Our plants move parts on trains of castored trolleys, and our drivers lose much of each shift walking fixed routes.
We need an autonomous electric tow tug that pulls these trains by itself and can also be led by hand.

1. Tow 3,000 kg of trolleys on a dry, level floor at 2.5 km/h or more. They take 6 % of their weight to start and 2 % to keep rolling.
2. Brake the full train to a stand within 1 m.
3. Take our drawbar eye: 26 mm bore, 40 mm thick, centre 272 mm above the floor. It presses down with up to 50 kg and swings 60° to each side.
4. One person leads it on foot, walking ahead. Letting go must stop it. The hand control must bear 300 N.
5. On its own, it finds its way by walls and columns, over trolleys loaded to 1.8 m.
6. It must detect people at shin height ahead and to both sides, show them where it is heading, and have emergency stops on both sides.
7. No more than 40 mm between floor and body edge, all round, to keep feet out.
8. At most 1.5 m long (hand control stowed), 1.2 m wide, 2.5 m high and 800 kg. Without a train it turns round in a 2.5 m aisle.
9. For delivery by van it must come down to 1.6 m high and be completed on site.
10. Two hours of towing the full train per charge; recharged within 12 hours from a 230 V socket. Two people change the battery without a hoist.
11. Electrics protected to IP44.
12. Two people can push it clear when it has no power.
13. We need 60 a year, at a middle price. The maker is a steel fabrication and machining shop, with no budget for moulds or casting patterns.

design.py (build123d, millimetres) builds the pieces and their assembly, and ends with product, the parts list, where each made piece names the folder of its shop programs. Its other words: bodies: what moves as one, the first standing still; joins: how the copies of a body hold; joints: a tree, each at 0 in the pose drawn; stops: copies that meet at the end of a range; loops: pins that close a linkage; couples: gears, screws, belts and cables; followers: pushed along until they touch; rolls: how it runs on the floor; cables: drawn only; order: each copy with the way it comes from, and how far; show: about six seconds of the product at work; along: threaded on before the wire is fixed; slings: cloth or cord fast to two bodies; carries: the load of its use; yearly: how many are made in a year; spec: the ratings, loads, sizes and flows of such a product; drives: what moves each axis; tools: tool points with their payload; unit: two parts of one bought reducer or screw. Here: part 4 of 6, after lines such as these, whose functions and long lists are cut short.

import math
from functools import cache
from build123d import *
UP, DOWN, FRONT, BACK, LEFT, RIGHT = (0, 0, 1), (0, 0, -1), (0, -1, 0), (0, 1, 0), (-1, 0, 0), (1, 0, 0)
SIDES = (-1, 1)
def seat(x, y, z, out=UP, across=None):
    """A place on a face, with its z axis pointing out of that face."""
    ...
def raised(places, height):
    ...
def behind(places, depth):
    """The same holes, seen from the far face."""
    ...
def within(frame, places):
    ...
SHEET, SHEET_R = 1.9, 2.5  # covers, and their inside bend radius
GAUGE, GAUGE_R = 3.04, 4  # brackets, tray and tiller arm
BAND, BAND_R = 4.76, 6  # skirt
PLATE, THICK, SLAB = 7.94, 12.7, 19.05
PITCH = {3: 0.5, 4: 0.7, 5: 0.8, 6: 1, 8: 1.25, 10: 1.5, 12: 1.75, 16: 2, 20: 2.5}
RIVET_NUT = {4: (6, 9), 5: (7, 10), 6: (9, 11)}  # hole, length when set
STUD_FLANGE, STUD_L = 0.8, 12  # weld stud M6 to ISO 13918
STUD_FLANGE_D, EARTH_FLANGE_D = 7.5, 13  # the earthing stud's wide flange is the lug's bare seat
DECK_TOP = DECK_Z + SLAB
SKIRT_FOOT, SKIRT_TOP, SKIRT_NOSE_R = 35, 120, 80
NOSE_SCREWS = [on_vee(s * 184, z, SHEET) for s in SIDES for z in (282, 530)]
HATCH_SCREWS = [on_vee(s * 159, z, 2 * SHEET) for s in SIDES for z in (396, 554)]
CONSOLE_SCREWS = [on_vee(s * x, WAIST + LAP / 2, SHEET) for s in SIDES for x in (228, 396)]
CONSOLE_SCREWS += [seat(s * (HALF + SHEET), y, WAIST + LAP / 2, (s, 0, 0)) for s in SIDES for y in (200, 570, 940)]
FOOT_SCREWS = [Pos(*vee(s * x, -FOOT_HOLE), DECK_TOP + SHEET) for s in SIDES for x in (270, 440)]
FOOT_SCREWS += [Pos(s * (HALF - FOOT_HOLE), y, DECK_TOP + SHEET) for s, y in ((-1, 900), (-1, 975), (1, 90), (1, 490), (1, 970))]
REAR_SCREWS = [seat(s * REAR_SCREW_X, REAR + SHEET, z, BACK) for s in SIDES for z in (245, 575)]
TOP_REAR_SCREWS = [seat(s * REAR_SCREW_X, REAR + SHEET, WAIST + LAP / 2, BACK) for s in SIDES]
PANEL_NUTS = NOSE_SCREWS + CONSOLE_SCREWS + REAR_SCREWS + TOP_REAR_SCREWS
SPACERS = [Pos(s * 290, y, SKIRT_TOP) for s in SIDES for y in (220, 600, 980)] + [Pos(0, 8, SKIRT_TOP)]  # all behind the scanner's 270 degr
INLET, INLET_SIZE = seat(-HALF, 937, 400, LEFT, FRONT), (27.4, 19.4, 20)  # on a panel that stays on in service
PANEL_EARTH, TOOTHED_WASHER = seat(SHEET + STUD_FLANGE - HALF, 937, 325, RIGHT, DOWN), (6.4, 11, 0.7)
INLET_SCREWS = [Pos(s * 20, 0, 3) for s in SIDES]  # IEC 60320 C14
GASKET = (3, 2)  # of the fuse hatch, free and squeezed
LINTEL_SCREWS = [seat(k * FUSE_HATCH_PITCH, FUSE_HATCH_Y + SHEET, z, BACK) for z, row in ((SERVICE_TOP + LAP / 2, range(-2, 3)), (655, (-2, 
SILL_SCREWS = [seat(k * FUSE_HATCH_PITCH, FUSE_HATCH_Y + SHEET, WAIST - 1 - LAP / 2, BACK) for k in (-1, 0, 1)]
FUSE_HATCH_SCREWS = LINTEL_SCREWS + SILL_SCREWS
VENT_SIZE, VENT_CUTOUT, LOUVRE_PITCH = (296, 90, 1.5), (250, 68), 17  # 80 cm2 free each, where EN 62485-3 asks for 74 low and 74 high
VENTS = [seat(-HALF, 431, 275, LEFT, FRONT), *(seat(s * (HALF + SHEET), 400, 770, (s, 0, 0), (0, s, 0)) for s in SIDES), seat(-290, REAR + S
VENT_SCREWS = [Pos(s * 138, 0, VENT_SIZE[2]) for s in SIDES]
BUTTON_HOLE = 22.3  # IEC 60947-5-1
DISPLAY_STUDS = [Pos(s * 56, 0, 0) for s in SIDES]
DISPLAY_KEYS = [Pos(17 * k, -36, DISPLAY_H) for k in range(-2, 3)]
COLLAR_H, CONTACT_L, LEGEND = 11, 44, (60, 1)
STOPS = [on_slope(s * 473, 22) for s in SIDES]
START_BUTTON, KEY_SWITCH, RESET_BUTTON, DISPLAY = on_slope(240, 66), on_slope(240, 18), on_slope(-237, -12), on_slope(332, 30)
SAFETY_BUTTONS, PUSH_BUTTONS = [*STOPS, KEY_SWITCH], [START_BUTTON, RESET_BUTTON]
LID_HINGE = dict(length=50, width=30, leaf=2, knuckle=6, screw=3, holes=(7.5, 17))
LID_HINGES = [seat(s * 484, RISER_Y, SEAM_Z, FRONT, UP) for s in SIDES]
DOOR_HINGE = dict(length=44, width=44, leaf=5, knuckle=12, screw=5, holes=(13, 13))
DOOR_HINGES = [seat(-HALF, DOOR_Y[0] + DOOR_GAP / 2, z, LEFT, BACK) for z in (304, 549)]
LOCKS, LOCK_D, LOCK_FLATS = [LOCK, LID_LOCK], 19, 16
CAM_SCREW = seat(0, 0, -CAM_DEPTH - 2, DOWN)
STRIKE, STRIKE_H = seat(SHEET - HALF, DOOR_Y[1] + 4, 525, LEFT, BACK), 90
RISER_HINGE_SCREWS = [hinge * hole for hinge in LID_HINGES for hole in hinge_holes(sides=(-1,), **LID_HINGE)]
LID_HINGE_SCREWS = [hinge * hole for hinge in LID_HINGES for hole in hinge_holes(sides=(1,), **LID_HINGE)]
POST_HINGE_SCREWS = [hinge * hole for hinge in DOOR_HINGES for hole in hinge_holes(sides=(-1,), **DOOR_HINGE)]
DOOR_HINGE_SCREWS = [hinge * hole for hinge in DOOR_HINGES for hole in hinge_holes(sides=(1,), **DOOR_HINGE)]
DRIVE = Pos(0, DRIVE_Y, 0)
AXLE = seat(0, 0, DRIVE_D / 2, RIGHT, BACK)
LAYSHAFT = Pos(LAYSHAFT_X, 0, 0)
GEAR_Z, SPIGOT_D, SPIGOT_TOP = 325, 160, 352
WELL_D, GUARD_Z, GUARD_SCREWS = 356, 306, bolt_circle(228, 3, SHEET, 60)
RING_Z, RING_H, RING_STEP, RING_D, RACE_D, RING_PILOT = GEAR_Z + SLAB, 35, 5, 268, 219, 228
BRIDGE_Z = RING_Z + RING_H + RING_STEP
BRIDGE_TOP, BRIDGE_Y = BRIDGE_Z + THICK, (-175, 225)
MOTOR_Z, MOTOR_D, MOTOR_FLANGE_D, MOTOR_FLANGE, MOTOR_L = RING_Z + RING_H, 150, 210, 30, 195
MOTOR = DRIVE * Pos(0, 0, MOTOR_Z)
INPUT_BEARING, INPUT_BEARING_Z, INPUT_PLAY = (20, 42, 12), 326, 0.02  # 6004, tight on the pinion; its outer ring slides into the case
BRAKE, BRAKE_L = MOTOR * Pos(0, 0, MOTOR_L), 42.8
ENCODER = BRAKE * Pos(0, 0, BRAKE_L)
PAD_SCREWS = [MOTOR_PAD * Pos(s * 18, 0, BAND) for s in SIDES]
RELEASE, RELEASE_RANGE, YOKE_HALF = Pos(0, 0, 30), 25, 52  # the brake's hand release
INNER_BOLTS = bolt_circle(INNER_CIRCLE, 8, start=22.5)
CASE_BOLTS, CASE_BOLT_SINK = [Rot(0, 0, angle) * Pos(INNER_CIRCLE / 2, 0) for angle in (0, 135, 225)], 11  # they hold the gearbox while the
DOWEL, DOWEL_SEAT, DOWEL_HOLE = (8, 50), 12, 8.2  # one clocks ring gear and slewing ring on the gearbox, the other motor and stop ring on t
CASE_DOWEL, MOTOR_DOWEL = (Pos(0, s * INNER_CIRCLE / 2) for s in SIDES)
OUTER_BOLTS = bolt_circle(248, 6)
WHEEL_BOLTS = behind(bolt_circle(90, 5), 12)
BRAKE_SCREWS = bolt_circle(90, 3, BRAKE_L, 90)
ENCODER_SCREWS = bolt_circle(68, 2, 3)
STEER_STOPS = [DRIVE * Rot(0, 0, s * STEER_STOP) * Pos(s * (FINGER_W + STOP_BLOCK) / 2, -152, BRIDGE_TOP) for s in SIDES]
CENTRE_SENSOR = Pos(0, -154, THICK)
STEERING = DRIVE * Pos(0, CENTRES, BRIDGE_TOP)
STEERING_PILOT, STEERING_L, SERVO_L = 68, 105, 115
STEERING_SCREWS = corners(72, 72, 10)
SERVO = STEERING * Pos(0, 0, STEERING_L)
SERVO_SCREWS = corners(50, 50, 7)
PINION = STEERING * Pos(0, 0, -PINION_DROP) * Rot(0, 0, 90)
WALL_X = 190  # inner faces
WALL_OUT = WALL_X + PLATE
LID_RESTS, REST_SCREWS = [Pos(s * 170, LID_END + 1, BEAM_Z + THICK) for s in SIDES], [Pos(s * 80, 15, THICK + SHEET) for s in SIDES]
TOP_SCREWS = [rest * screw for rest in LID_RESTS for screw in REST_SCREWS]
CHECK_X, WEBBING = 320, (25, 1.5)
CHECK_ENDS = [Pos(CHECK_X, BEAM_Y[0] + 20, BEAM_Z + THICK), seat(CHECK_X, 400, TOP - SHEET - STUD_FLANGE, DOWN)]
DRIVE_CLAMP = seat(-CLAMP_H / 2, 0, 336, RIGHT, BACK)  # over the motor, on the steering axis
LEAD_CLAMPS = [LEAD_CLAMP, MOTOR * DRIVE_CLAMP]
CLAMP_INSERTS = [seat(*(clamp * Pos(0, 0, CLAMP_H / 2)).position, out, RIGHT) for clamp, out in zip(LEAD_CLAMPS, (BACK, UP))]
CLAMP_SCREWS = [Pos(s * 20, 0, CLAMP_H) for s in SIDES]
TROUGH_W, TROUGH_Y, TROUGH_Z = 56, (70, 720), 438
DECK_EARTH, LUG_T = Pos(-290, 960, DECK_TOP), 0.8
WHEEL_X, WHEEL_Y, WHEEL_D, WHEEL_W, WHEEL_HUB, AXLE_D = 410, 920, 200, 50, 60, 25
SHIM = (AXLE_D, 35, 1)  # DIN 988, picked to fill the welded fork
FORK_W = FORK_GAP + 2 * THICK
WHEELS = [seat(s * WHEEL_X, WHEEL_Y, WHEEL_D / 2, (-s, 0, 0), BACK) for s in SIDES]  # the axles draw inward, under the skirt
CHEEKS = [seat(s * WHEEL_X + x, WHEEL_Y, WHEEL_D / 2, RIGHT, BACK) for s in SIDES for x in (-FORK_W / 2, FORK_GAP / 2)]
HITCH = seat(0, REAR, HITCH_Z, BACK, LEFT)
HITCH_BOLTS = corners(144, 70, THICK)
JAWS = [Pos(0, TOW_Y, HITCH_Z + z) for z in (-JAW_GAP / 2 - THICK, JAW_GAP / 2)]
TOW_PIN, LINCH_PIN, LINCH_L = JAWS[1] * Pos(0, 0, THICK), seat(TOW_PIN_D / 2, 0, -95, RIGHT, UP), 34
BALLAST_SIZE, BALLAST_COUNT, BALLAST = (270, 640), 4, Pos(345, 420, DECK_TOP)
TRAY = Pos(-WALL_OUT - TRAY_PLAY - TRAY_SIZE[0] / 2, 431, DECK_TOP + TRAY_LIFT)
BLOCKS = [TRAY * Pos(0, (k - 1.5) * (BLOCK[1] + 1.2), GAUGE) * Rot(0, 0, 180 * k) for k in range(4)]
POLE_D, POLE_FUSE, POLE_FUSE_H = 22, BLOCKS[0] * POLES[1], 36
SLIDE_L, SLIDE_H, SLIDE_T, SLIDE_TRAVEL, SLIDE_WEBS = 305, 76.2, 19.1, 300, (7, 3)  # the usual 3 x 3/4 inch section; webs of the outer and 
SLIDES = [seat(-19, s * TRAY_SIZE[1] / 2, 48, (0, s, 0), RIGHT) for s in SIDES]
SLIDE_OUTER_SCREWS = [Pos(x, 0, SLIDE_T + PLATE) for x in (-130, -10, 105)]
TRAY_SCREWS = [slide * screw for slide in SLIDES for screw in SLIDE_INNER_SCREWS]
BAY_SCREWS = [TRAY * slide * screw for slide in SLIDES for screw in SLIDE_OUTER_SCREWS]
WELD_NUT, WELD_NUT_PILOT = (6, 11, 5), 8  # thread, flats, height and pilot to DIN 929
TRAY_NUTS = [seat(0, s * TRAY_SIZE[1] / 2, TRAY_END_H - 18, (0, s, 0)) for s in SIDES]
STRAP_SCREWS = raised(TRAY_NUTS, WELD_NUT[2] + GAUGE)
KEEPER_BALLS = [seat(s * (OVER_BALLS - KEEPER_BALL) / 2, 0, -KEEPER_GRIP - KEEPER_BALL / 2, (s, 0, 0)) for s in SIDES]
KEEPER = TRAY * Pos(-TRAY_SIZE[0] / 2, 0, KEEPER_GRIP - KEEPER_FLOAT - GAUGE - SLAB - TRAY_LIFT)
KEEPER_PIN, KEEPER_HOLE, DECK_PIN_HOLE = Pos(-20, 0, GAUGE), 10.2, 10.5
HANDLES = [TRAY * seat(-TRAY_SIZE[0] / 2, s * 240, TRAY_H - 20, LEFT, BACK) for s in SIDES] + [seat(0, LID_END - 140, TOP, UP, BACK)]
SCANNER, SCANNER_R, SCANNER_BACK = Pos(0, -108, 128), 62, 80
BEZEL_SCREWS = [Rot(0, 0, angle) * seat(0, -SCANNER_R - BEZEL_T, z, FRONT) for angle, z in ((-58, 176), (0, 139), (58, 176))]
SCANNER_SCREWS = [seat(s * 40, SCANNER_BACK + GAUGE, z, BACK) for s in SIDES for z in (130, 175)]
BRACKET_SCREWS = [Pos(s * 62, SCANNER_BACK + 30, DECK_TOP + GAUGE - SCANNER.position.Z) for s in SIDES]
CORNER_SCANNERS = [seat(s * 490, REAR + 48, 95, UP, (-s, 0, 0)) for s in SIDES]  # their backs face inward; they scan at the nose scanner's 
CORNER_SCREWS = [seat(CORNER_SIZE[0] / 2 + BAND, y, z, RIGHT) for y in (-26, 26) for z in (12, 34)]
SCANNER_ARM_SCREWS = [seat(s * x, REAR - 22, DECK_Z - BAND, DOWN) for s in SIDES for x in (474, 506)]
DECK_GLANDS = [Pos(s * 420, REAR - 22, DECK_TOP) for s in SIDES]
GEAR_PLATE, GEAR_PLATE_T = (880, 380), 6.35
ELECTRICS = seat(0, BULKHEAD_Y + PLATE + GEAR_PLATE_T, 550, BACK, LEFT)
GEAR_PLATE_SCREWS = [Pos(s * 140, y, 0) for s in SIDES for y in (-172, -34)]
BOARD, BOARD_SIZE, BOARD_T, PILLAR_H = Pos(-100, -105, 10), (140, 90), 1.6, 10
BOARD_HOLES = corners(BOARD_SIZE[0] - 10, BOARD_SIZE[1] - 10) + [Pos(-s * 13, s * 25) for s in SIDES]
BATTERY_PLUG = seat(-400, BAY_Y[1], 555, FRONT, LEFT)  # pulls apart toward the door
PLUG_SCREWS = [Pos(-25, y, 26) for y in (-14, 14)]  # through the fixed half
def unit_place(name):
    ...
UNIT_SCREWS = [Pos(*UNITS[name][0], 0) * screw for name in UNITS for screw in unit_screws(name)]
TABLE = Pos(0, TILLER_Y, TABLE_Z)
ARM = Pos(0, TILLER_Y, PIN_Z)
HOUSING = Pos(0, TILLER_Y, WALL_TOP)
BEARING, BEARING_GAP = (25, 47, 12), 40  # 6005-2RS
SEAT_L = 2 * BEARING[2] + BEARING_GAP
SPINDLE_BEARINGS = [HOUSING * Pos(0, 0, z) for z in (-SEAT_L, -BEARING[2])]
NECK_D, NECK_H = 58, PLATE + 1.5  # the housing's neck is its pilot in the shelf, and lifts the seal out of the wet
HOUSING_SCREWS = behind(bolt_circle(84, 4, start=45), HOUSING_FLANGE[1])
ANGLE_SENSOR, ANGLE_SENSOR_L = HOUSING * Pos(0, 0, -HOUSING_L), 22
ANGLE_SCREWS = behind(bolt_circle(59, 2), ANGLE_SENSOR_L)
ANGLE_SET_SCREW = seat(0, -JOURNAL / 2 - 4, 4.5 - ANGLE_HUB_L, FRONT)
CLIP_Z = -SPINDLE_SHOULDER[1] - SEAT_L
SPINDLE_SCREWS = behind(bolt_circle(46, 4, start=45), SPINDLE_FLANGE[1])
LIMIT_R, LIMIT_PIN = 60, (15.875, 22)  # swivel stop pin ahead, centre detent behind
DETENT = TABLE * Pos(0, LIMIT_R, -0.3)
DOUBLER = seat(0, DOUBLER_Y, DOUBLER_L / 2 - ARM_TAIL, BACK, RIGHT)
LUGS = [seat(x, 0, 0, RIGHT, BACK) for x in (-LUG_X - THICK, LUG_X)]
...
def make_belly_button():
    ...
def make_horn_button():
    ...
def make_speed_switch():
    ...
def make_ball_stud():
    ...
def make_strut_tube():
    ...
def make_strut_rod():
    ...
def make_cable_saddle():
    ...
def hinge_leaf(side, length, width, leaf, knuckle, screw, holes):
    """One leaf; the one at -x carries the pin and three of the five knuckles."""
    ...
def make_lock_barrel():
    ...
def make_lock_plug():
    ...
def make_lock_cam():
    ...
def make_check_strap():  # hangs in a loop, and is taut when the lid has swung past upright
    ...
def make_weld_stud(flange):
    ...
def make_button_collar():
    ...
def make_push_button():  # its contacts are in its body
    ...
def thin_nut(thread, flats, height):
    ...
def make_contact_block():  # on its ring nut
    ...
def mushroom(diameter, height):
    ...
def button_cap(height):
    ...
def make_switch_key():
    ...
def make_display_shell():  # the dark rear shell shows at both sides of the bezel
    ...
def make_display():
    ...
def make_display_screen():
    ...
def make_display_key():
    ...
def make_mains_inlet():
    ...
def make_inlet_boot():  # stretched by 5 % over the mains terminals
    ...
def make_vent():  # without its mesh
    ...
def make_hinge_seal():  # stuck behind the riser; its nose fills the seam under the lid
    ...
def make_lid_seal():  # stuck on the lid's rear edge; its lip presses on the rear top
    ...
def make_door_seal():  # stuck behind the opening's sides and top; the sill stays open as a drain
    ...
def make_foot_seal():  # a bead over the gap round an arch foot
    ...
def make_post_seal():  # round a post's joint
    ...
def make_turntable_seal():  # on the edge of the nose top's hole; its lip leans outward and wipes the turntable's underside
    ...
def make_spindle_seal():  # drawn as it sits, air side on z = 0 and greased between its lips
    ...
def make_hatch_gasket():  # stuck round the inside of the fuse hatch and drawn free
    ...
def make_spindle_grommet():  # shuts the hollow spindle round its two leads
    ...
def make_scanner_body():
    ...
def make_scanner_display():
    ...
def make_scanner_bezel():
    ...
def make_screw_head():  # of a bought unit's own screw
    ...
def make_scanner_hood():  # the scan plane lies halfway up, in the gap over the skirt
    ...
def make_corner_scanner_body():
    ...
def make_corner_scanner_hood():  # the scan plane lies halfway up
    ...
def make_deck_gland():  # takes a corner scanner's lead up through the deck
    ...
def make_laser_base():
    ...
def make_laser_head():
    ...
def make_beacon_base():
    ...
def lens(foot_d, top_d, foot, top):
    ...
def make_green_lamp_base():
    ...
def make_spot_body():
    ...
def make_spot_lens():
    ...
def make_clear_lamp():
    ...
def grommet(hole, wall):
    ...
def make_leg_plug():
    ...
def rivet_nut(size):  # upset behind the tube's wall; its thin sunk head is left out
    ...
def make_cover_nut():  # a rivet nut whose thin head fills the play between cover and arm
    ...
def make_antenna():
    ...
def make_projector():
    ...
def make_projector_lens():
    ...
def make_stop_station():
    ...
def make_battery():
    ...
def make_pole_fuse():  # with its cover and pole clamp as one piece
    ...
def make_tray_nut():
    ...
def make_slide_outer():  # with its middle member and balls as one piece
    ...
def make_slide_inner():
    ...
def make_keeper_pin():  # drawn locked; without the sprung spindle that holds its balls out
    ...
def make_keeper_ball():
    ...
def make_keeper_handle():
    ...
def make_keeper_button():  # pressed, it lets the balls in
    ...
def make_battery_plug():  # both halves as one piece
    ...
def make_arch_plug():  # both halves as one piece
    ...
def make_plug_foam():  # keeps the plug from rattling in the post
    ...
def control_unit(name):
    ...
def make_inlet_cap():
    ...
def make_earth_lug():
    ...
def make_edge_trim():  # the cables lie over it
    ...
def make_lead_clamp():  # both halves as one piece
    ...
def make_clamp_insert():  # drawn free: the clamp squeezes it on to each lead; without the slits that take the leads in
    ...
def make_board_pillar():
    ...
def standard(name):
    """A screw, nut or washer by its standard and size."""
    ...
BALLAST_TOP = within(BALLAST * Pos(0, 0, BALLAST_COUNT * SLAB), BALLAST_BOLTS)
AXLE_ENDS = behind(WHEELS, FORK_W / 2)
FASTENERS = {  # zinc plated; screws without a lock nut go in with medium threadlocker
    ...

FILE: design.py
    "Drive clamp screw": ("ISO4762 M6x50", within(MOTOR * DRIVE_CLAMP, CLAMP_SCREWS)),
    "Lead bracket screw": ("ISO4762 M6x16", within(MOTOR, PAD_SCREWS)),
    "Motor bolt": ("ISO4762 M10x110", within(MOTOR, raised(INNER_BOLTS, MOTOR_FLANGE + PLATE))),
    "Case bolt": ("ISO4762 M10x60", within(DRIVE, raised(CASE_BOLTS, MOTOR_Z - CASE_BOLT_SINK))),
    "Slewing bolt": ("ISO4762 M10x35", within(DRIVE, raised(OUTER_BOLTS, BRIDGE_TOP))),
    "Brake screw": ("ISO4762 M5x50", within(BRAKE, BRAKE_SCREWS)),
    "Encoder screw": ("ISO4762 M4x10", within(ENCODER, ENCODER_SCREWS)),
    "Gearbox screw": ("ISO4762 M6x20", within(STEERING, STEERING_SCREWS)),
    "Servo screw": ("ISO4762 M4x16", within(SERVO, SERVO_SCREWS)),
    "Pinion washer": ("ISO7094 M6 washer", behind([PINION], 0)),
    "Pinion screw": ("ISO7380 M6x16", behind([PINION], 2)),
    "Axle washer": ("ISO7089 M20", AXLE_ENDS),
    "Axle nut": ("ISO7040 M20", raised(AXLE_ENDS, 3)),
    "Skirt bolt": ("ISO4017 M12x90", behind(SPACERS, GAUGE)),
    "Hitch bolt": ("ISO4017 M12x30", within(HITCH, HITCH_BOLTS)),
    "Ballast washer": ("ISO7089 M16", BALLAST_TOP),
    "Ballast bolt": ("ISO4017 M16x100", raised(BALLAST_TOP, 3)),
    "Tray screw": ("ISO7380 M5x6", within(TRAY, TRAY_SCREWS)),
    "Slide screw": ("ISO4762 M6x16", BAY_SCREWS),
    "Strap screw": ("ISO7380 M6x10", within(TRAY, STRAP_SCREWS)),
    "Plug screw": ("ISO4762 M6x35", within(BATTERY_PLUG, PLUG_SCREWS)),
    "Scanner screw": ("ISO4762 M6x12", within(SCANNER, SCANNER_SCREWS)),
    "Bracket screw": ("ISO4762 M8x16", within(SCANNER, BRACKET_SCREWS)),
    "Scanner arm screw": ("ISO4762 M8x20", SCANNER_ARM_SCREWS),
    "Corner scanner screw": ("ISO4762 M5x12", [scanner * screw for scanner in CORNER_SCANNERS for screw in CORNER_SCREWS]),
    "Plate screw": ("ISO4762 M8x16", within(ELECTRICS, GEAR_PLATE_SCREWS)),
    "Unit screw": ("ISO4762 M4x10", within(ELECTRICS, UNIT_SCREWS)),
    "Board screw": ("ISO4762 M3x6", within(ELECTRICS * BOARD, raised(BOARD_HOLES, BOARD_T))),
    "Panel screw": ("ISO4762 M6x12", FOOT_SCREWS),
    "Left panel nut": ("CLINCH M6", behind([place for place in PANEL_NUTS if place.position.X < 0], 2 * SHEET)),
    "Right panel nut": ("CLINCH M6", behind([place for place in PANEL_NUTS if place.position.X > 0], 2 * SHEET)),
    "Nose screw": ("ISO7380 M6x12", NOSE_SCREWS),
    "Hatch nut": ("CLINCH M6", behind(HATCH_SCREWS, 2 * SHEET)),
    "Hatch screw": ("ISO7380 M6x12", HATCH_SCREWS),
    "Console screw": ("ISO7380 M6x12", CONSOLE_SCREWS),
    "Rear cover screw": ("ISO7380 M6x12", REAR_SCREWS),
    "Fuse hatch nut": ("CLINCH M6", behind(LINTEL_SCREWS, GASKET[1] + 2 * SHEET)),
    "Sill nut": ("CLINCH M6", behind(SILL_SCREWS, GASKET[1] + 2 * SHEET)),
    "Fuse hatch screw": ("ISO7380 M6x12", FUSE_HATCH_SCREWS),
    "Vent nut": ("CLINCH M5", behind([vent * screw for vent in VENTS for screw in VENT_SCREWS], VENT_SIZE[2] + SHEET)),
    "Vent screw": ("ISO7380 M5x8", [vent * screw for vent in VENTS for screw in VENT_SCREWS]),
    "Top screw": ("ISO7380 M6x12", TOP_SCREWS + TOP_REAR_SCREWS),
    "Check washer": ("ISO7093 M6 washer", raised(CHECK_ENDS, WEBBING[1])),
    "Check screw": ("ISO7380 M6x12", raised(CHECK_ENDS[:1], WEBBING[1] + 1.6)),
    "Check nut": ("ISO7040 M6", raised(CHECK_ENDS[1:], WEBBING[1] + 1.6)),
    "Riser hinge nut": ("CLINCH M3", behind(RISER_HINGE_SCREWS, LID_HINGE["leaf"] + SHEET)),
    "Riser hinge screw": ("ISO10642 M3x6", RISER_HINGE_SCREWS),
    "Lid hinge nut": ("CLINCH M3", behind(LID_HINGE_SCREWS, LID_HINGE["leaf"] + SHEET)),
    "Lid hinge screw": ("ISO10642 M3x6", LID_HINGE_SCREWS),
    "Post hinge nut": ("CLINCH M5", behind(POST_HINGE_SCREWS, DOOR_HINGE["leaf"] + SHEET)),
    "Post hinge screw": ("ISO10642 M5x12", POST_HINGE_SCREWS),
    "Door hinge nut": ("CLINCH M5", behind(DOOR_HINGE_SCREWS, DOOR_HINGE["leaf"] + SHEET)),
    "Door hinge screw": ("ISO10642 M5x12", DOOR_HINGE_SCREWS),
    "Cam screw": ("ISO7380 M5x6", [lock * CAM_SCREW for lock in LOCKS]),
    "Inlet nut": ("CLINCH M3", within(INLET, behind(INLET_SCREWS, 3 + SHEET))),
    "Inlet screw": ("ISO7380 M3x8", within(INLET, INLET_SCREWS)),
    "Earth nut": ("ISO7040 M6", raised([PANEL_EARTH], LUG_T + TOOTHED_WASHER[2])),
    "Earth screw": ("ISO4762 M6x12", raised([DECK_EARTH], LUG_T + TOOTHED_WASHER[2])),
    "Display nut": ("ISO4032 M4", within(DISPLAY, behind(DISPLAY_STUDS, SHEET))),
    "Housing screw": ("ISO4762 M6x16", within(HOUSING, HOUSING_SCREWS)),
    "Angle sensor screw": ("ISO4762 M4x30", within(ANGLE_SENSOR, ANGLE_SCREWS)),
    "Hub set screw": ("ISO4026 M4x4", [ANGLE_SENSOR * ANGLE_SET_SCREW]),
    "Spindle screw": ("ISO10642 M5x12", within(TABLE, SPINDLE_SCREWS)),
    "Lug screw": ("ISO10642 M6x16", within(TABLE, LUG_SCREWS)),
    "Tilt sensor screw": ("ISO4762 M3x16", within(ARM * TILT_SENSOR, TILT_SENSOR_SCREWS)),
    "Tilt lever screw": ("ISO4762 M4x16", [ARM * TILT_LEVER_SCREW]),
    "Thrust washer": ("ISO7089 M16", within(ARM, raised(BUSHES, 1.26))),
    "Pin washer": ("ISO7093 M8 washer", within(ARM, PIN_ENDS)),
    "Pin screw": ("ISO7380 M8x16", within(ARM, raised(PIN_ENDS, 2))),
    "Stud nut": ("ISO4032 M6", within(ARM, behind(STRUT_ENDS, PLATE))),
    "Head screw": ("ISO7380 M6x16", within(ARM, HEAD_SCREWS)),
    "Arm cover screw": ("ISO4762 M6x16", within(ARM, COVER_SCREWS)),
    "Saddle screw": ("ISO7380 M5x12", [ARM * CLIP_SCREW]),
    "Arch bolt": ("ISO7380 M10x25", [foot * bolt for foot in FEET for bolt in FOOT_BOLTS]),
    "Sleeve washer": ("ISO7093 M6 washer", [sleeve * SLEEVE_FRONT for sleeve in SLEEVES]),
    "Sleeve screw": ("ISO7380 M6x12", [sleeve * SLEEVE_FRONT * Pos(0, 0, 1.6) for sleeve in SLEEVES]),
    "Sleeve side screw": ("ISO4762 M6x10", SLEEVE_UPPER_SCREWS),
    "Sleeve lock nut": ("ISO4032 M6", SLEEVE_LOWER_SCREWS),
    "Sleeve draw screw": ("ISO4762 M6x20", raised(SLEEVE_LOWER_SCREWS, 11)),  # long, to catch the sleeve; its nut then draws that to the wall
    "Station screw": ("ISO4762 M4x16", [station * screw for station in STATIONS for screw in STATION_SCREWS]),
    "Projector bracket screw": ("ISO7380 M4x12", [mount * screw for mount in PROJECTOR_MOUNTS for screw in PROJECTOR_SCREWS]),
    "Projector screw": ("ISO7380 M6x12", [mount * PROJECTOR_PIVOT for mount in PROJECTOR_MOUNTS]),
    "Beacon screw": ("ISO4026 M5x16", [beacon * BEACON_SCREW for beacon in BEACONS]),
    "Gusset screw": ("ISO7380 M5x12", within(ROOF, GUSSET_SCREWS)),
    "Ridge screw": ("ISO7380 M5x12", within(ROOF, RIDGE_SCREWS)),
    "Clear lamp nut": ("CLINCH M3", within(ROOF * STROBE, behind(STROBE_SCREWS, 16 + SHEET))),
    "Clear lamp screw": ("ISO7380 M3x20", within(ROOF * STROBE, STROBE_SCREWS)),
    "Lamp bracket nut": ("CLINCH M5", within(ROOF, behind(LAMP_SCREWS, GAUGE + SHEET))),
    "Lamp bracket screw": ("ISO7380 M5x10", within(ROOF, LAMP_SCREWS)),
    "Green lamp screw": ("ISO7380 M4x12", within(LAMP_SHELF, GREEN_SCREWS)),
    "Spot nut": ("ISO7040 M8", [LAMP_SHELF * SPOT * Pos(0, 0, GAUGE)]),
    "Laser screw": ("ISO4762 M4x10", within(PLINTH * LASER, LASER_SCREWS)),
}


def fitted(name):
    size, places = FASTENERS[name]
    return copies(standard(size), places)


def copies(piece, places):
    return [place * piece for place in places]


if __name__ == "__main__":
    assembly = Compound(children=[
        Location() * make_deck(),  # Deck-1
        *copies(make_chassis_wall(), [seat(x, 0, 0, RIGHT, BACK) for x in (-WALL_OUT, WALL_X)]),  # Chassis wall
        DRIVE * Pos(0, 0, BRIDGE_Z) * make_drive_plate(),  # Drive plate-1
        *copies(make_steering_stop(), STEER_STOPS),  # Steering stop
        HOUSING * make_tiller_shelf(),  # Tiller shelf-1
        ELECTRICS * Pos(0, 0, -GEAR_PLATE_T) * make_bulkhead(),  # Bulkhead-1
        HITCH * make_rear_plate(),  # Rear plate-1
        Location() * make_arch_beam(),  # Arch beam-1
        *copies(make_lid_rest(), LID_RESTS),  # Lid rest
        Pos(WALL_X, 0, TROUGH_Z) * make_cable_trough(),  # Cable trough-1
        DRIVE * Pos(0, 0, DECK_TOP) * make_wheel_well(),  # Wheel well-1
        *copies(make_wheel_cover(), [Pos(side * WHEEL_X, WHEEL_Y, DECK_TOP) for side in SIDES]),  # Wheel cover
        *copies(make_wheel_cheek(), CHEEKS),  # Wheel cheek
        *copies(make_rear_axle(), raised(WHEELS, FORK_W / 2)),  # Rear axle
        *copies(make_wheel_bearings(), WHEELS),  # Wheel bearings
        *copies(ring(*SHIM), raised(WHEELS, WHEEL_HUB / 2) + behind(WHEELS, WHEEL_HUB / 2)),  # Wheel shim
        *copies(make_wheel_centre(), WHEELS),  # Wheel centre
        *copies(make_wheel_tread(), WHEELS),  # Wheel tread
        HITCH * make_hitch_plate(),  # Hitch plate-1
        *copies(make_hitch_jaw(), JAWS),  # Hitch jaw
        TOW_PIN * make_tow_pin(),  # Tow pin-1
        TOW_PIN * LINCH_PIN * make_linch_pin(),  # Linch pin-1
        *copies(make_ballast_plate(), [BALLAST * Pos(0, 0, k * SLAB) for k in range(BALLAST_COUNT)]),  # Ballast plate
        Location() * make_skirt_front(),  # Skirt front-1
        *copies(make_skirt_side(), [Location((0, 0, (SKIRT_FOOT + SKIRT_TOP) / 2), (0, turn, 0)) for turn in (180, 0)]),  # Skirt side
        Location() * make_skirt_plate(),  # Skirt plate-1
        *copies(make_skirt_spacer(), SPACERS),  # Skirt spacer

        DRIVE * make_gearbox_case(),  # Gearbox case-1
        DRIVE * make_input_pinion(),  # Input pinion-1
        DRIVE * Pos(0, 0, INPUT_BEARING_Z) * ring(*INPUT_BEARING),  # Input bearing-1
        DRIVE * LAYSHAFT * make_layshaft(),  # Layshaft-1
        *copies(ring(25, 52, 16), [DRIVE * LAYSHAFT * Pos(0, 0, z) for z in (205, 256)]),  # Layshaft taper bearing
        DRIVE * AXLE * make_wheel_hub(),  # Wheel hub-1
        *copies(ring(40, 68, 19), [DRIVE * AXLE * Pos(0, 0, z) for z in (26, 100)]),  # Hub taper bearing
        DRIVE * AXLE * Pos(0, 0, 14) * make_hub_seal(),  # Hub seal-1
        DRIVE * AXLE * make_drive_rim(),  # Drive rim-1
        DRIVE * AXLE * make_drive_tyre(),  # Drive tyre-1
        DRIVE * Pos(0, 0, GUARD_Z) * make_gear_guard(),  # Gear guard-1
        DRIVE * Pos(0, 0, GEAR_Z) * make_ring_gear(),  # Ring gear-1
        DRIVE * Pos(0, 0, RING_Z) * make_slewing_inner(),  # Slewing inner ring-1
        DRIVE * Pos(0, 0, RING_Z) * make_slewing_outer(),  # Slewing outer ring-1
        *copies(make_dowel(), [DRIVE * place * Pos(0, 0, z - DOWEL_SEAT) for place, z in ((CASE_DOWEL, GEAR_Z), (MOTOR_DOWEL, MOTOR_Z))]),  # Dowel
        MOTOR * make_traction_stator(),  # Traction stator-1
        MOTOR * make_traction_rotor(),  # Traction rotor-1
        *copies(ring(17, 40, 12), [MOTOR * Pos(0, 0, z) for z in (6, 174)]),  # Motor bearing
        MOTOR * Pos(0, 0, MOTOR_FLANGE) * make_stop_ring(),  # Stop ring-1
        BRAKE * make_brake_body(),  # Brake body-1
        BRAKE * make_brake_disc(),  # Brake disc-1
        BRAKE * RELEASE * make_release_lever(),  # Release lever-1
        ENCODER * make_traction_encoder(),  # Traction encoder-1
        ENCODER * make_encoder_hub(),  # Encoder disc-1
        STEERING * make_steering_gearbox(),  # Steering gearbox-1
        PINION * make_steering_output(),  # Steering output-1
        SERVO * make_steering_sun(),  # Steering sun-1
        SERVO * make_steering_stator(),  # Steering stator-1
        SERVO * make_steering_rotor(),  # Steering rotor-1
        PINION * make_pinion_key(),  # Pinion key-1
        PINION * make_steering_pinion(),  # Steering pinion-1
        DRIVE * Pos(0, 0, BRIDGE_Z) * CENTRE_SENSOR * make_centre_sensor(),  # Centre sensor-1
        DRIVE * Pos(0, 0, BRIDGE_Z) * CENTRE_SENSOR * thin_nut(12, 17, 4),  # Sensor nut-1

        Location() * make_bay_cheek(),  # Bay cheek-1
        Location() * make_bay_wall(),  # Bay wall-1
        *copies(make_slide_outer(), within(TRAY, SLIDES)),  # Slide outer
        *copies(make_slide_inner(), within(TRAY, SLIDES)),  # Slide inner
        TRAY * make_battery_tray(),  # Battery tray-1
        *copies(make_battery(), BLOCKS),  # Battery
        POLE_FUSE * make_pole_fuse(),  # Pole fuse-1
        *copies(make_tray_nut(), within(TRAY, TRAY_NUTS)),  # Tray nut
        TRAY * make_battery_strap(),  # Battery strap-1
        KEEPER * make_tray_keeper(),  # Tray keeper-1
        KEEPER * KEEPER_PIN * make_keeper_pin(),  # Keeper pin-1
        KEEPER * KEEPER_PIN * make_keeper_handle(),  # Keeper handle-1
        KEEPER * KEEPER_PIN * make_keeper_button(),  # Keeper button-1
        *copies(make_keeper_ball(), within(KEEPER * KEEPER_PIN, KEEPER_BALLS)),  # Keeper ball
        *copies(make_bow_handle(), HANDLES),  # Bow handle
        BATTERY_PLUG * make_battery_plug(),  # Battery plug-1
        ELECTRICS * make_electrical_plate(),  # Electrical plate-1
        unit_place("Main fuse") * control_unit("Main fuse"),  # Main fuse-1
        unit_place("Fuse block") * control_unit("Fuse block"),  # Fuse block-1
        unit_place("Contactor") * control_unit("Contactor"),  # Contactor-1
        unit_place("Second contactor") * control_unit("Second contactor"),  # Second contactor-1
        unit_place("Traction controller") * control_unit("Traction controller"),  # Traction controller-1
        unit_place("Steering controller") * control_unit("Steering controller"),  # Steering controller-1
        unit_place("Safety controller") * control_unit("Safety controller"),  # Safety controller-1
        unit_place("Navigation computer") * control_unit("Navigation computer"),  # Navigation computer-1
        unit_place("Charger") * control_unit("Charger"),  # Charger-1
        unit_place("Converter") * control_unit("Converter"),  # Converter-1
        unit_place("Ethernet switch") * control_unit("Ethernet switch"),  # Ethernet switch-1
        unit_place("Radio") * control_unit("Radio"),  # Radio-1
        unit_place("Horn") * control_unit("Horn"),  # Horn-1
        ELECTRICS * Pos(0, GEAR_PLATE[1] / 2) * make_edge_trim(),  # Edge trim-1
        MOTOR * make_lead_bracket(),  # Lead bracket-1
        *copies(make_lead_clamp(), LEAD_CLAMPS),  # Lead clamp
        *copies(make_clamp_insert(), CLAMP_INSERTS),  # Clamp insert
        *copies(make_board_pillar(), within(ELECTRICS * BOARD, BOARD_HOLES)),  # Board pillar
        ELECTRICS * BOARD * make_lamp_board(),  # Lamp board-1
        SCANNER * make_scanner_bracket(),  # Scanner bracket-1
        SCANNER * make_scanner_body(),  # Scanner body-1
        SCANNER * make_scanner_display(),  # Scanner display-1
        SCANNER * make_scanner_bezel(),  # Scanner bezel-1
        *copies(make_screw_head(), within(SCANNER, BEZEL_SCREWS)),  # Bezel screw head
        SCANNER * make_scanner_hood(),  # Scanner hood-1
        Location() * make_left_scanner_arm(),  # Left scanner arm-1
        Location() * make_right_scanner_arm(),  # Right scanner arm-1
        *copies(make_corner_scanner_body(), CORNER_SCANNERS),  # Corner scanner body
        *copies(make_corner_scanner_hood(), CORNER_SCANNERS),  # Corner scanner hood
        *copies(make_deck_gland(), DECK_GLANDS),  # Deck gland

        Location() * make_left_panel(),  # Left panel-1
        Location() * make_right_panel(),  # Right panel-1
        STRIKE * make_door_strike(),  # Door strike-1
        Location() * make_battery_door(),  # Battery door-1
        *copies(hinge_leaf(-1, **DOOR_HINGE), DOOR_HINGES),  # Post leaf
        *copies(hinge_leaf(1, **DOOR_HINGE), DOOR_HINGES),  # Door leaf
        *copies(make_lock_barrel(), LOCKS),  # Lock barrel
        *copies(thin_nut(LOCK_D, 22, 3), raised(LOCKS, -SHEET - 3)),  # Lock nut
        *copies(make_lock_cam(), LOCKS),  # Lock cam
        *copies(make_lock_plug(), LOCKS),  # Lock plug
        Location() * make_nose_cover(),  # Nose cover-1
        Location() * make_nose_top(),  # Nose top-1
        Location() * make_nose_hatch(),  # Nose hatch-1
        Location() * make_rear_cover(),  # Rear cover-1

        INLET * make_mains_inlet(),  # Mains inlet-1
        INLET * make_inlet_cap(),  # Inlet cap-1
        INLET * make_inlet_boot(),  # Inlet boot-1
        *copies(make_vent(), VENTS),  # Vent
        Location() * make_door_seal(),  # Door seal-1
        PANEL_EARTH * make_weld_stud(EARTH_FLANGE_D),  # Earth stud-1
        *copies(ring(*TOOTHED_WASHER), [DECK_EARTH, PANEL_EARTH]),  # Earth washer
        *copies(make_earth_lug(), raised([DECK_EARTH, PANEL_EARTH], TOOTHED_WASHER[2])),  # Earth lug

        Location() * make_console_slope(),  # Console slope-1
        Location() * make_left_cheek(),  # Left cheek-1
        Location() * make_right_cheek(),  # Right cheek-1
        Location() * make_console_recess(),  # Console recess-1
        Location() * make_top_lid(),  # Top lid-1
        *copies(hinge_leaf(-1, **LID_HINGE), LID_HINGES),  # Console leaf
        *copies(hinge_leaf(1, **LID_HINGE), LID_HINGES),  # Lid leaf
        CHECK_ENDS[1] * make_weld_stud(STUD_FLANGE_D),  # Lid stud-1
        Location() * make_check_strap(),  # Check strap-1
        Location() * make_rear_top(),  # Rear top-1
        Location() * make_fuse_hatch(),  # Fuse hatch-1
        Location() * make_hatch_gasket(),  # Hatch gasket-1
        Location() * make_drip_rail(),  # Drip rail-1
        Location() * make_hinge_seal(),  # Hinge seal-1
        Location() * make_lid_seal(),  # Lid seal-1
        *copies(make_foot_seal(), FEET),  # Foot seal
        *copies(make_post_seal(), SLEEVES),  # Post seal
        *copies(ring(BUTTON_HOLE, *LEGEND), STOPS),  # Stop legend
        *copies(make_button_collar(), raised(STOPS, LEGEND[1])),  # Stop collar
        *copies(mushroom(40, 34), raised(STOPS, LEGEND[1])),  # Stop button
        START_BUTTON * make_push_button(),  # Start collar-1
        START_BUTTON * button_cap(COLLAR_H + 2),  # Start button-1
        RESET_BUTTON * make_push_button(),  # Reset collar-1
        RESET_BUTTON * button_cap(COLLAR_H + 5),  # Reset button-1
        KEY_SWITCH * make_button_collar(),  # Key switch-1
        KEY_SWITCH * make_switch_key(),  # Switch key-1
        *copies(make_contact_block(), raised(SAFETY_BUTTONS, -SHEET)),  # Contact block
        *copies(thin_nut(22, 27, 4), behind(PUSH_BUTTONS, SHEET)),  # Button nut
        DISPLAY * make_display(),  # Display-1
        DISPLAY * make_display_shell(),  # Display shell-1
        DISPLAY * make_display_screen(),  # Display screen-1
        *copies(make_display_key(), within(DISPLAY, DISPLAY_KEYS)),  # Display key

        HOUSING * make_spindle_housing(),  # Spindle housing-1
        *copies(ring(32, *BEARING[1:]), SPINDLE_BEARINGS),  # Spindle bearing outer
        *copies(ring(BEARING[0], 32, BEARING[2]), SPINDLE_BEARINGS),  # Spindle bearing inner
        HOUSING * Pos(0, 0, BEARING[2] - SEAT_L) * make_bearing_spacer(),  # Bearing spacer-1
        HOUSING * Pos(0, 0, BEARING[2] - SEAT_L) * make_inner_spacer(),  # Inner spacer-1
        DETENT * make_detent(),  # Centre detent-1
        HOUSING * Pos(0, LIMIT_R, PLATE) * thin_nut(8, 13, 4),  # Detent nut-1
        DETENT * make_detent_ball(),  # Detent ball-1
        TABLE * make_spindle(),  # Spindle-1
        TABLE * Pos(0, 0, CLIP_Z - 1.2) * make_circlip(),  # Circlip-1
        HOUSING * make_bore_circlip(),  # Bore circlip-1
        HOUSING * seat(0, 0, NECK_H, DOWN) * make_spindle_seal(),  # Spindle seal-1
        TABLE * make_turntable_seal(),  # Turntable seal-1
        TABLE * make_spindle_grommet(),  # Spindle grommet-1
        ANGLE_SENSOR * make_angle_sensor(),  # Angle sensor-1
        ANGLE_SENSOR * make_angle_ring(),  # Angle ring-1
        TABLE * make_turntable(),  # Turntable-1
        TABLE * Pos(0, -LIMIT_R, PLATE - LIMIT_PIN[1]) * make_limit_pin(),  # Limit pin-1
        ARM * TILT_SENSOR * make_tilt_sensor(),  # Tilt sensor-1
        ARM * TILT_SENSOR * make_tilt_rotor(),  # Tilt rotor-1
        *copies(make_hinge_lug(), within(ARM, LUGS)),  # Hinge lug
        *copies(make_hinge_bush(), within(ARM, BUSHES)),  # Hinge bush
        *copies(make_strut_ear(), within(ARM, EARS)),  # Strut ear
        ARM * seat(0, 0, 0, RIGHT) * make_hinge_pin(),  # Hinge pin-1
        ARM * make_tiller_arm(),  # Tiller arm-1
        ARM * DOUBLER * make_arm_doubler(),  # Arm doubler-1
        ARM * make_arm_cover(),  # Arm cover-1
        ARM * CLIP_SCREW * make_cable_saddle(),  # Cable saddle-1
        *copies(make_ball_stud(), within(ARM, STRUT_ENDS)),  # Ball stud
        ARM * STRUT_ENDS[0] * make_strut_rod(),  # Gas spring rod-1
        ARM * STRUT_ENDS[1] * make_strut_tube(),  # Gas spring tube-1
        HEAD * make_tiller_head(),  # Tiller head-1
        HEAD * Pos(0, 0, THROTTLE_Z) * make_throttle(),  # Throttle-1
        HEAD * Pos(0, 0, BELLY_Z) * make_belly_button(),  # Belly button-1
        HEAD * make_horn_button(),  # Horn button-1
        *copies(make_speed_switch(), within(HEAD, SPEED_SWITCHES)),  # Speed switch

        *copies(make_arch_foot(), FEET),  # Arch foot
        *copies(make_arch_leg(), [tube_place(LEG, side) for side in SIDES]),  # Arch leg
        tube_place(LOWER_POST, -1) * make_left_lower_post(),  # Left lower post-1
        tube_place(LOWER_POST, 1) * make_right_lower_post(),  # Right lower post-1
        *copies(make_post_sleeve(), SLEEVE_PLACES),  # Post sleeve
        *copies(make_arch_plug(), ARCH_PLUGS),  # Arch plug
        *copies(make_plug_foam(), ARCH_PLUGS),  # Plug foam
        tube_place(UPPER_POST, -1) * make_left_upper_post(),  # Left upper post-1
        tube_place(UPPER_POST, 1) * make_right_upper_post(),  # Right upper post-1
        tube_place(STAY, -1) * make_left_shoulder(),  # Left shoulder-1
        tube_place(STAY, 1) * make_right_shoulder(),  # Right shoulder-1
        tube_place(RAFTER, -1) * make_left_rafter(),  # Left rafter-1
        tube_place(RAFTER, 1) * make_right_rafter(),  # Right rafter-1
        tube_place(RIDGE, 1) * make_ridge(),  # Ridge-1
        ROOF * make_gusset_box(),  # Gusset box-1
        ROOF * make_gusset_cover(),  # Gusset cover-1
        PLINTH * make_laser_plinth(),  # Laser plinth-1
        PLINTH * LASER * make_laser_base(),  # Laser base-1
        PLINTH * LASER * make_laser_head(),  # Laser head-1
        *copies(make_beacon_stalk(), [Pos(foot.position) for foot in STALK_FEET]),  # Beacon stalk
        *copies(make_stalk_flange(), raised(BEACONS, -GAUGE)),  # Stalk flange
        *copies(make_beacon_base(), BEACONS),  # Beacon base
        *copies(lens(58, 42, 39, 102), BEACONS),  # Beacon lens
        LAMP_SHELF * make_lamp_bracket(),  # Lamp bracket-1
        LAMP_SHELF * make_green_lamp_base(),  # Green lamp base-1
        LAMP_SHELF * seat(0, -40, GREEN_BASE / 2, FRONT) * make_screw_head(),  # Lamp screw head-1
        LAMP_SHELF * lens(68, 50, GREEN_BASE, GREEN_BASE + 37),  # Green lamp lens-1
        LAMP_SHELF * SPOT * make_spot_body(),  # Blue spot-1
        LAMP_SHELF * SPOT * make_spot_lens(),  # Blue spot lens-1
        ROOF * STROBE * make_clear_lamp(),  # Clear lamp-1
        *copies(make_leg_plug(), LEG_PLUGS),  # Leg plug
        *copies(grommet(POST_PORT, TUBE_WALL), LEAD_HOLES),  # Post grommet
        *copies(grommet(RAFTER_PORT, TUBE_WALL), [rafter_port(side) for side in SIDES]),  # Rafter grommet
        *copies(grommet(GUSSET_PORT, SHEET), within(ROOF, [PLINTH_LEAD, LAMP_LEADS])),  # Gusset grommet
        *copies(rivet_nut(4), behind(STATION_NUTS, 0)),  # Station nut
        *copies(rivet_nut(4), behind(PROJECTOR_NUTS, 0)),  # Projector nut
        *copies(rivet_nut(5), behind(GUSSET_NUTS, 0)),  # Gusset nut
        ANTENNA * make_antenna(),  # Antenna-1
        *copies(make_projector_bracket(), PROJECTOR_MOUNTS),  # Projector bracket
        *copies(make_projector(), PROJECTORS),  # Line projector
        *copies(make_projector_lens(), PROJECTORS),  # Projector lens
        *copies(make_stop_station(), STATIONS),  # Stop station
        *copies(mushroom(32, 22), [station * STATION_BUTTON for station in STATIONS]),  # Station button

        *fitted("Wheel bolt"),  # Wheel bolt
        *fitted("Guard screw"),  # Guard screw
        *fitted("Clamp screw"),  # Clamp screw
        *fitted("Drive clamp screw"),  # Drive clamp screw
        *fitted("Lead bracket screw"),  # Lead bracket screw
        *fitted("Motor bolt"),  # Motor bolt
        *fitted("Case bolt"),  # Case bolt
        *fitted("Slewing bolt"),  # Slewing bolt
        *fitted("Brake screw"),  # Brake screw
        *fitted("Encoder screw"),  # Encoder screw
        *fitted("Gearbox screw"),  # Gearbox screw
        *fitted("Servo screw"),  # Servo screw
        *fitted("Pinion washer"),  # Pinion washer
        *fitted("Pinion screw"),  # Pinion screw
        *fitted("Axle washer"),  # Axle washer
        *fitted("Axle nut"),  # Axle nut
        *fitted("Skirt bolt"),  # Skirt bolt
        *fitted("Hitch bolt"),  # Hitch bolt
        *fitted("Ballast washer"),  # Ballast washer
        *fitted("Ballast bolt"),  # Ballast bolt
        *fitted("Tray screw"),  # Tray screw
        *fitted("Slide screw"),  # Slide screw
        *fitted("Strap screw"),  # Strap screw
        *fitted("Plug screw"),  # Plug screw
        *fitted("Scanner screw"),  # Scanner screw
        *fitted("Bracket screw"),  # Bracket screw
        *fitted("Scanner arm screw"),  # Scanner arm screw
        *fitted("Corner scanner screw"),  # Corner scanner screw
        *fitted("Plate screw"),  # Plate screw
        *fitted("Unit screw"),  # Unit screw
        *fitted("Board screw"),  # Board screw
        *fitted("Panel screw"),  # Panel screw
        *fitted("Left panel nut"),  # Left panel nut
        *fitted("Right panel nut"),  # Right panel nut
        *fitted("Nose screw"),  # Nose screw
        *fitted("Hatch nut"),  # Hatch nut
        *fitted("Hatch screw"),  # Hatch screw
        *fitted("Console screw"),  # Console screw
        *fitted("Rear cover screw"),  # Rear cover screw
        *fitted("Fuse hatch nut"),  # Fuse hatch nut
        *fitted("Sill nut"),  # Sill nut
        *fitted("Fuse hatch screw"),  # Fuse hatch screw
        *fitted("Vent nut"),  # Vent nut
        *fitted("Vent screw"),  # Vent screw
        *fitted("Top screw"),  # Top screw
        *fitted("Check washer"),  # Check washer
        *fitted("Check screw"),  # Check screw
        *fitted("Check nut"),  # Check nut
        *fitted("Riser hinge nut"),  # Riser hinge nut
        *fitted("Riser hinge screw"),  # Riser hinge screw
        *fitted("Lid hinge nut"),  # Lid hinge nut
        *fitted("Lid hinge screw"),  # Lid hinge screw
        *fitted("Post hinge nut"),  # Post hinge nut
        *fitted("Post hinge screw"),  # Post hinge screw
        *fitted("Door hinge nut"),  # Door hinge nut
        *fitted("Door hinge screw"),  # Door hinge screw
        *fitted("Cam screw"),  # Cam screw
        *fitted("Inlet nut"),  # Inlet nut
        *fitted("Inlet screw"),  # Inlet screw
        *fitted("Earth nut"),  # Earth nut
        *fitted("Earth screw"),  # Earth screw
        *fitted("Display nut"),  # Display nut
        *fitted("Housing screw"),  # Housing screw
        *fitted("Angle sensor screw"),  # Angle sensor screw
        *fitted("Hub set screw"),  # Hub set screw
        *fitted("Spindle screw"),  # Spindle screw
        *fitted("Lug screw"),  # Lug screw
        *fitted("Tilt sensor screw"),  # Tilt sensor screw
        *fitted("Tilt lever screw"),  # Tilt lever screw
        *fitted("Thrust washer"),  # Thrust washer
        *fitted("Pin washer"),  # Pin washer
        *fitted("Pin screw"),  # Pin screw
        *fitted("Stud nut"),  # Stud nut
        *fitted("Head screw"),  # Head screw
        *copies(make_cover_nut(), within(ARM, behind(COVER_NUTS, 0))),  # Arm cover nut
        *fitted("Arm cover screw"),  # Arm cover screw
        *fitted("Saddle screw"),  # Saddle screw
        *fitted("Arch bolt"),  # Arch bolt
        *fitted("Sleeve washer"),  # Sleeve washer
        *fitted("Sleeve screw"),  # Sleeve screw
        *fitted("Sleeve side screw"),  # Sleeve side screw
        *fitted("Sleeve lock nut"),  # Sleeve lock nut
        *fitted("Sleeve draw screw"),  # Sleeve draw screw
        *fitted("Station screw"),  # Station screw
        *fitted("Projector bracket screw"),  # Projector bracket screw
        *fitted("Projector screw"),  # Projector screw
        *fitted("Beacon screw"),  # Beacon screw
        *fitted("Gusset screw"),  # Gusset screw
        *fitted("Ridge screw"),  # Ridge screw
        *fitted("Clear lamp nut"),  # Clear lamp nut
        *fitted("Clear lamp screw"),  # Clear lamp screw
        *fitted("Lamp bracket nut"),  # Lamp bracket nut
        *fitted("Lamp bracket screw"),  # Lamp bracket screw
        *fitted("Green lamp screw"),  # Green lamp screw
        *fitted("Spot nut"),  # Spot nut
        *fitted("Laser screw"),  # Laser screw
    ])


# ================================================================ the product
STEEL, DC01, TURNING = "mild steel S235", "steel DC01", "free-cutting steel 11SMnPb30"
YELLOW, BLACK, ZINC = "#f7c21c paint", "#141416 paint", "zinc steel"
BLACK_PLASTIC, YELLOW_PLASTIC, RED_PLASTIC = "#1b1b1d plastic", "#f6c51e plastic", "#d81e34 plastic"


def made(material, finish, *names, **more):
    return {name: {"folder": name.lower().replace(" ", "_"), "material": material, "finish": finish, **more} for name in names}


def unit(sold_as, *parts):
    """The pieces of one bought unit, each (name, material, finish, grams) and its threads, if it has any."""
    return {name: {"bought": sold_as, "material": material, "finish": finish, "grams": grams, **({"threads": threads[0]} if threads else {})}
            for name, material, finish, grams, *threads in parts}


def point(place, height=0):
    return [round(value, 3) for value in (place * Pos(0, 0, height)).position]


def way(place, sign=1):
    return [round(sign * value, 6) + 0 for value in Plane(place).z_dir]


def threads(places, size, start, end, male=False, pitch=None):
    return [{"male": male, "d": size, "pitch": pitch or PITCH[size], "from": point(place, -start), "to": point(place, -end)} for place in places]


def each(name, count=None):
    return [f"{name}-{k + 1}" for k in range(count or len(FASTENERS[name][1]))]


def ones(*names):
    return [f"{name}-1" for name in names]


COLLAR_THREAD = threads([Pos()], 22, 0.5, 16, True, 1.5)
PIECES = {
    **made(STEEL, YELLOW, "Deck", "Chassis wall", "Drive plate", "Steering stop", "Tiller shelf", "Bulkhead", "Rear plate", "Arch beam", "Lid rest", "Wheel cheek",
           "Turntable", "Limit pin", "Strut ear", "Tiller arm", "Arm doubler", "Bay cheek", "Bay wall"),
    **made(DC01, YELLOW, "Left panel", "Right panel", "Door strike", "Battery door", "Nose cover", "Nose top", "Nose hatch", "Rear cover", "Arm cover", "Wheel well", "Wheel cover", "Cable trough"),
    **made(DC01, BLACK, "Console slope", "Left cheek", "Right cheek", "Console recess", "Top lid", "Rear top", "Drip rail", "Fuse hatch", "Gusset box", "Gusset cover", "Laser plinth", "Gear guard"),
    **made(STEEL, BLACK, "Skirt front", "Skirt side", "Skirt plate", "Ballast plate", "Battery tray", "Battery strap", "Scanner bracket", "Lamp bracket", "Projector bracket", "Arch foot", "Arch leg",
           "Left lower post", "Right lower post", "Post sleeve", "Left upper post", "Right upper post", "Left shoulder", "Right shoulder", "Left rafter", "Right rafter", "Ridge",
           "Tray keeper", "Bow handle", "Left scanner arm", "Right scanner arm"),
    **made(STEEL, ZINC, "Hitch plate", "Hitch jaw", "Hinge lug", "Stop ring", "Lead bracket"),
    **made(TURNING, ZINC, "Spindle housing", "Bearing spacer", "Inner spacer"),
    **made(TURNING, "blackened steel", "Skirt spacer"),
    **made("steel C45", ZINC, "Rear axle", "Tow pin", "Spindle", "Hinge pin"),
    **made("steel C45", "blackened steel", "Ring gear", "Steering pinion"),
    **made("stainless steel 304", "stainless steel", "Beacon stalk", "Stalk flange"),
    **made("aluminium 5052-H32", "aluminium", "Electrical plate"),
    **made("FR4", "green", "Lamp board"),
    **unit("spur and bevel wheel gearbox 49:1, 500 N m, oil bath",
           ("Gearbox case", "cast iron", "#26282b paint", 16200, threads(raised(INNER_BOLTS + CASE_BOLTS, GEAR_Z), 10, 0, 21) + threads(raised(GUARD_SCREWS, GUARD_Z), 5, SHEET, SHEET + 7)),
           ("Input pinion", "steel", "steel", 150), ("Input bearing", "bearing steel", "steel", 70),
           ("Layshaft", "steel", "steel", 2600), ("Layshaft taper bearing", "bearing steel", "steel", 160), ("Wheel hub", "steel", "steel", 3400, threads(WHEEL_BOLTS, 12, 12, 25)),
           ("Hub taper bearing", "bearing steel", "steel", 280), ("Hub seal", "rubber NBR", "black rubber", 25)),
    **unit("drive wheel 260 x 90, solid rubber on cast iron, 700 kg", ("Drive rim", "cast iron", BLACK, 4700), ("Drive tyre", "rubber NR", "black rubber", 2200)),
    **unit("sealed four-point ball slewing bearing 160 x 268 x 40", ("Slewing inner ring", "bearing steel", "steel", 4600),
           ("Slewing outer ring", "bearing steel", "steel", 5900, threads(raised(OUTER_BOLTS, RING_H + RING_STEP), 10, 0, RING_H))),
    **unit("DC traction motor 24 V 800 W, 3000 rpm, 2.55 N m rated, 6.4 N m peak, with winding thermistor",
           ("Traction stator", "steel", "black paint", 11000, threads(raised(BRAKE_SCREWS, MOTOR_L - BRAKE_L), 5, 0, 12) + threads(PAD_SCREWS, 6, BAND, BAND + 14)),
           ("Traction rotor", "steel", "copper", 5200), ("Motor bearing", "bearing steel", "steel", 65)),
    **unit("spring-applied motor brake 8 N m, 24 V 25 W, with encoder face, latching hand release and release monitor",
           ("Brake body", STEEL, ZINC, 1356, threads(raised(ENCODER_SCREWS, BRAKE_L), 4, 3, 13)), ("Brake disc", "steel", "blackened steel", 144), ("Release lever", "steel", "red paint", 95)),
    **unit("incremental safety encoder 1024 lines, 24 V, two separate outputs, hollow shaft 14", ("Traction encoder", "aluminium", "aluminium", 130), ("Encoder disc", "steel", "steel", 40)),
    **unit("planetary gearbox 40:1, size 80, 50 N m, keyed shaft 20", ("Steering gearbox", "steel", "blackened steel", 1700, threads(raised(SERVO_SCREWS, STEERING_L), 4, 7, 19)),
           ("Steering output", "steel", "steel", 1100, threads(behind([Pos()], 0), 6, 0.5, 17)), ("Steering sun", "steel", "steel", 70)),
    **unit("servo motor 24 V 200 W, 3000 rpm, 0.64 N m, multi-turn absolute safety encoder with two outputs",
           ("Steering stator", "aluminium", "black paint", 750), ("Steering rotor", "steel", "steel", 300)),
    **unit("parallel key DIN 6885 A 6 x 6 x 20", ("Pinion key", "steel C45", "steel", 5)),
    **unit("inductive sensor M12 x 1, 24 V, 4 mm range", ("Centre sensor", "brass", "nickel", 30, threads([Pos()], 12, -10, 35, True, 1))),
    **unit("thin lock nut M12 x 1", ("Sensor nut", "brass", "nickel", 4.6, threads([Pos()], 12, -4, 0, False, 1))),
    **unit("load wheel 200 x 50, polyurethane on cast iron, two ball bearings 6205, 850 kg", ("Wheel centre", "cast iron", BLACK, 2989), ("Wheel tread", "polyurethane", "#2a2422 plastic", 392),
           ("Wheel bearings", "bearing steel", "steel", 299)),
    **unit("AGM battery 6 V 200 Ah, group GC2", ("Battery", "ABS", "dark grey plastic", 29000)),
    **unit("telescopic ball slide 305 x 76 x 19, full extension, locks when out, 227 kg a pair",
           ("Slide outer", ZINC, ZINC, 1400, threads(SLIDE_OUTER_SCREWS, 6, PLATE, PLATE + SLIDE_WEBS[0])), ("Slide inner", ZINC, ZINC, 500)),
    **unit("self-locking ball pin 10, grip 30, with push button in a T handle", ("Keeper pin", "stainless steel 304", "stainless steel", 31), ("Keeper ball", "hardened steel", "steel", 0.2),
           ("Keeper handle", "PA6", BLACK_PLASTIC, 8.5), ("Keeper button", "aluminium", "red paint", 0.8)),
    **unit("hexagon weld nut DIN 929 M6, unplated", ("Tray nut", STEEL, "steel", 3, threads([Pos()], 6, -WELD_NUT[2], 0))),
    **unit("two-pole battery connector 175 A, mated pair", ("Battery plug", "PC", RED_PLASTIC, 320)),
    **unit("keyed in-line hybrid plug M23, mated pair, IP67, in a foam collar", ("Arch plug", "PA6", BLACK_PLASTIC, 60), ("Plug foam", "foam", "black rubber", 2)),
    **unit("covered battery terminal fuse 150 A, 58 V, on a pole clamp", ("Pole fuse", "PA6", RED_PLASTIC, 90)),
    **unit("fuse 125 A in a covered holder", ("Main fuse", "PA6", BLACK_PLASTIC, 150)),
    **unit("covered fuse block with key relay: key switch 2 A, charger 30 A, converter 10 A, steering 25 A, drive logic 2 x 5 A", ("Fuse block", "PA6", BLACK_PLASTIC, 190)),
    **unit("rubber cap for a C14 inlet", ("Inlet cap", "silicone", "black rubber", 3)),
    **unit("insulating boot for a C14 inlet", ("Inlet boot", "silicone", "black rubber", 6)),
    **unit("louvred vent 296 x 90 with 0.9 mm mesh", ("Vent", "aluminium", BLACK, 110)),
    **unit("self-adhesive EPDM angle profile 5 x 3, cut to length", ("Hinge seal", "rubber EPDM", "black rubber", 15)),
    **unit("self-adhesive EPDM lip strip 26 x 2, cut to length", ("Lid seal", "rubber EPDM", "black rubber", 65)),
    **unit("self-adhesive EPDM door profile 7 x 6, cut to length", ("Door seal", "rubber EPDM", "black rubber", 55)),
    **unit("self-adhesive closed-cell EPDM foam strip 20 x 3, cut to length and punched", ("Hatch gasket", "foam", "black rubber", 20)),
    **unit("polyurethane sealant, black", ("Foot seal", "rubber", "black rubber", 10), ("Post seal", "rubber", "black rubber", 1.4)),
    **unit("crimp ring terminal M6, 2.5 mm2", ("Earth lug", "copper", "tin-plated steel", 2)),
    **unit("toothed lock washer DIN 6798 A 6.4", ("Earth washer", "spring steel", ZINC, 0.3)),
    **unit("clip-on edge trim for 6 mm plate", ("Edge trim", "rubber EPDM", "black rubber", 60)),
    **unit("cable clamp DIN 3015, 28 mm, with slit six-lead elastomer insert", ("Lead clamp", "PP", BLACK_PLASTIC, 35), ("Clamp insert", "rubber EPDM", "black rubber", 16)),
    **unit("shim DIN 988 25 x 35 x 1", ("Wheel shim", "steel", "steel", 3.7)),
    **unit("ball detent pin 6 x 25 with knob", ("Linch pin", "stainless steel 304", "stainless steel", 34)),
    **unit("webbing check strap 25 mm with two eyelets", ("Check strap", "fabric", "black fabric", 15)),
    **unit("weld stud ISO 13918 PT M6 x 12", ("Lid stud", STEEL, "steel", 3, threads([Pos()], 6, -STUD_L, 0, True))),
    **unit("earthing weld stud M6 x 12 with wide flange", ("Earth stud", STEEL, "steel", 4, threads([Pos()], 6, -STUD_L, 0, True))),
    **unit("flush rivet nut M4", *((name, ZINC, ZINC, 1.3, threads([Pos()], 4, -RIVET_NUT[4][1], -3)) for name in ("Station nut", "Projector nut"))),
    **unit("thin-head rivet nut M6", ("Arm cover nut", ZINC, ZINC, 3, threads([Pos()], 6, -RIVET_NUT[6][1], -3))),
    **unit("flush rivet nut M5", ("Gusset nut", ZINC, ZINC, 1.7, threads([Pos()], 5, -RIVET_NUT[5][1], -3))),
    **unit("main contactor 24 V 150 A, magnetic blow-out, mirror contact", ("Contactor", "PA6", BLACK_PLASTIC, 550)),
    **unit("line contactor 24 V 150 A, magnetic blow-out, mirror contact, two load studs", ("Second contactor", "PA6", BLACK_PLASTIC, 550)),
    **unit("traction motor controller 24 V 110 A, CAN, safe torque off, precharge, thermal cut-back", ("Traction controller", "aluminium", "black paint", 1500)),
    **unit("servo drive 24 V 25 A, CAN, safe torque off, precharge", ("Steering controller", "aluminium", "black paint", 650)),
    **unit("safety controller 24 V 8 W, two channels, with motion monitor and force-guided relays", ("Safety controller", "PC", YELLOW_PLASTIC, 1000)),
    **unit("navigation computer 24 V 15 W, CAN and Ethernet", ("Navigation computer", "aluminium", "blue paint", 800)),
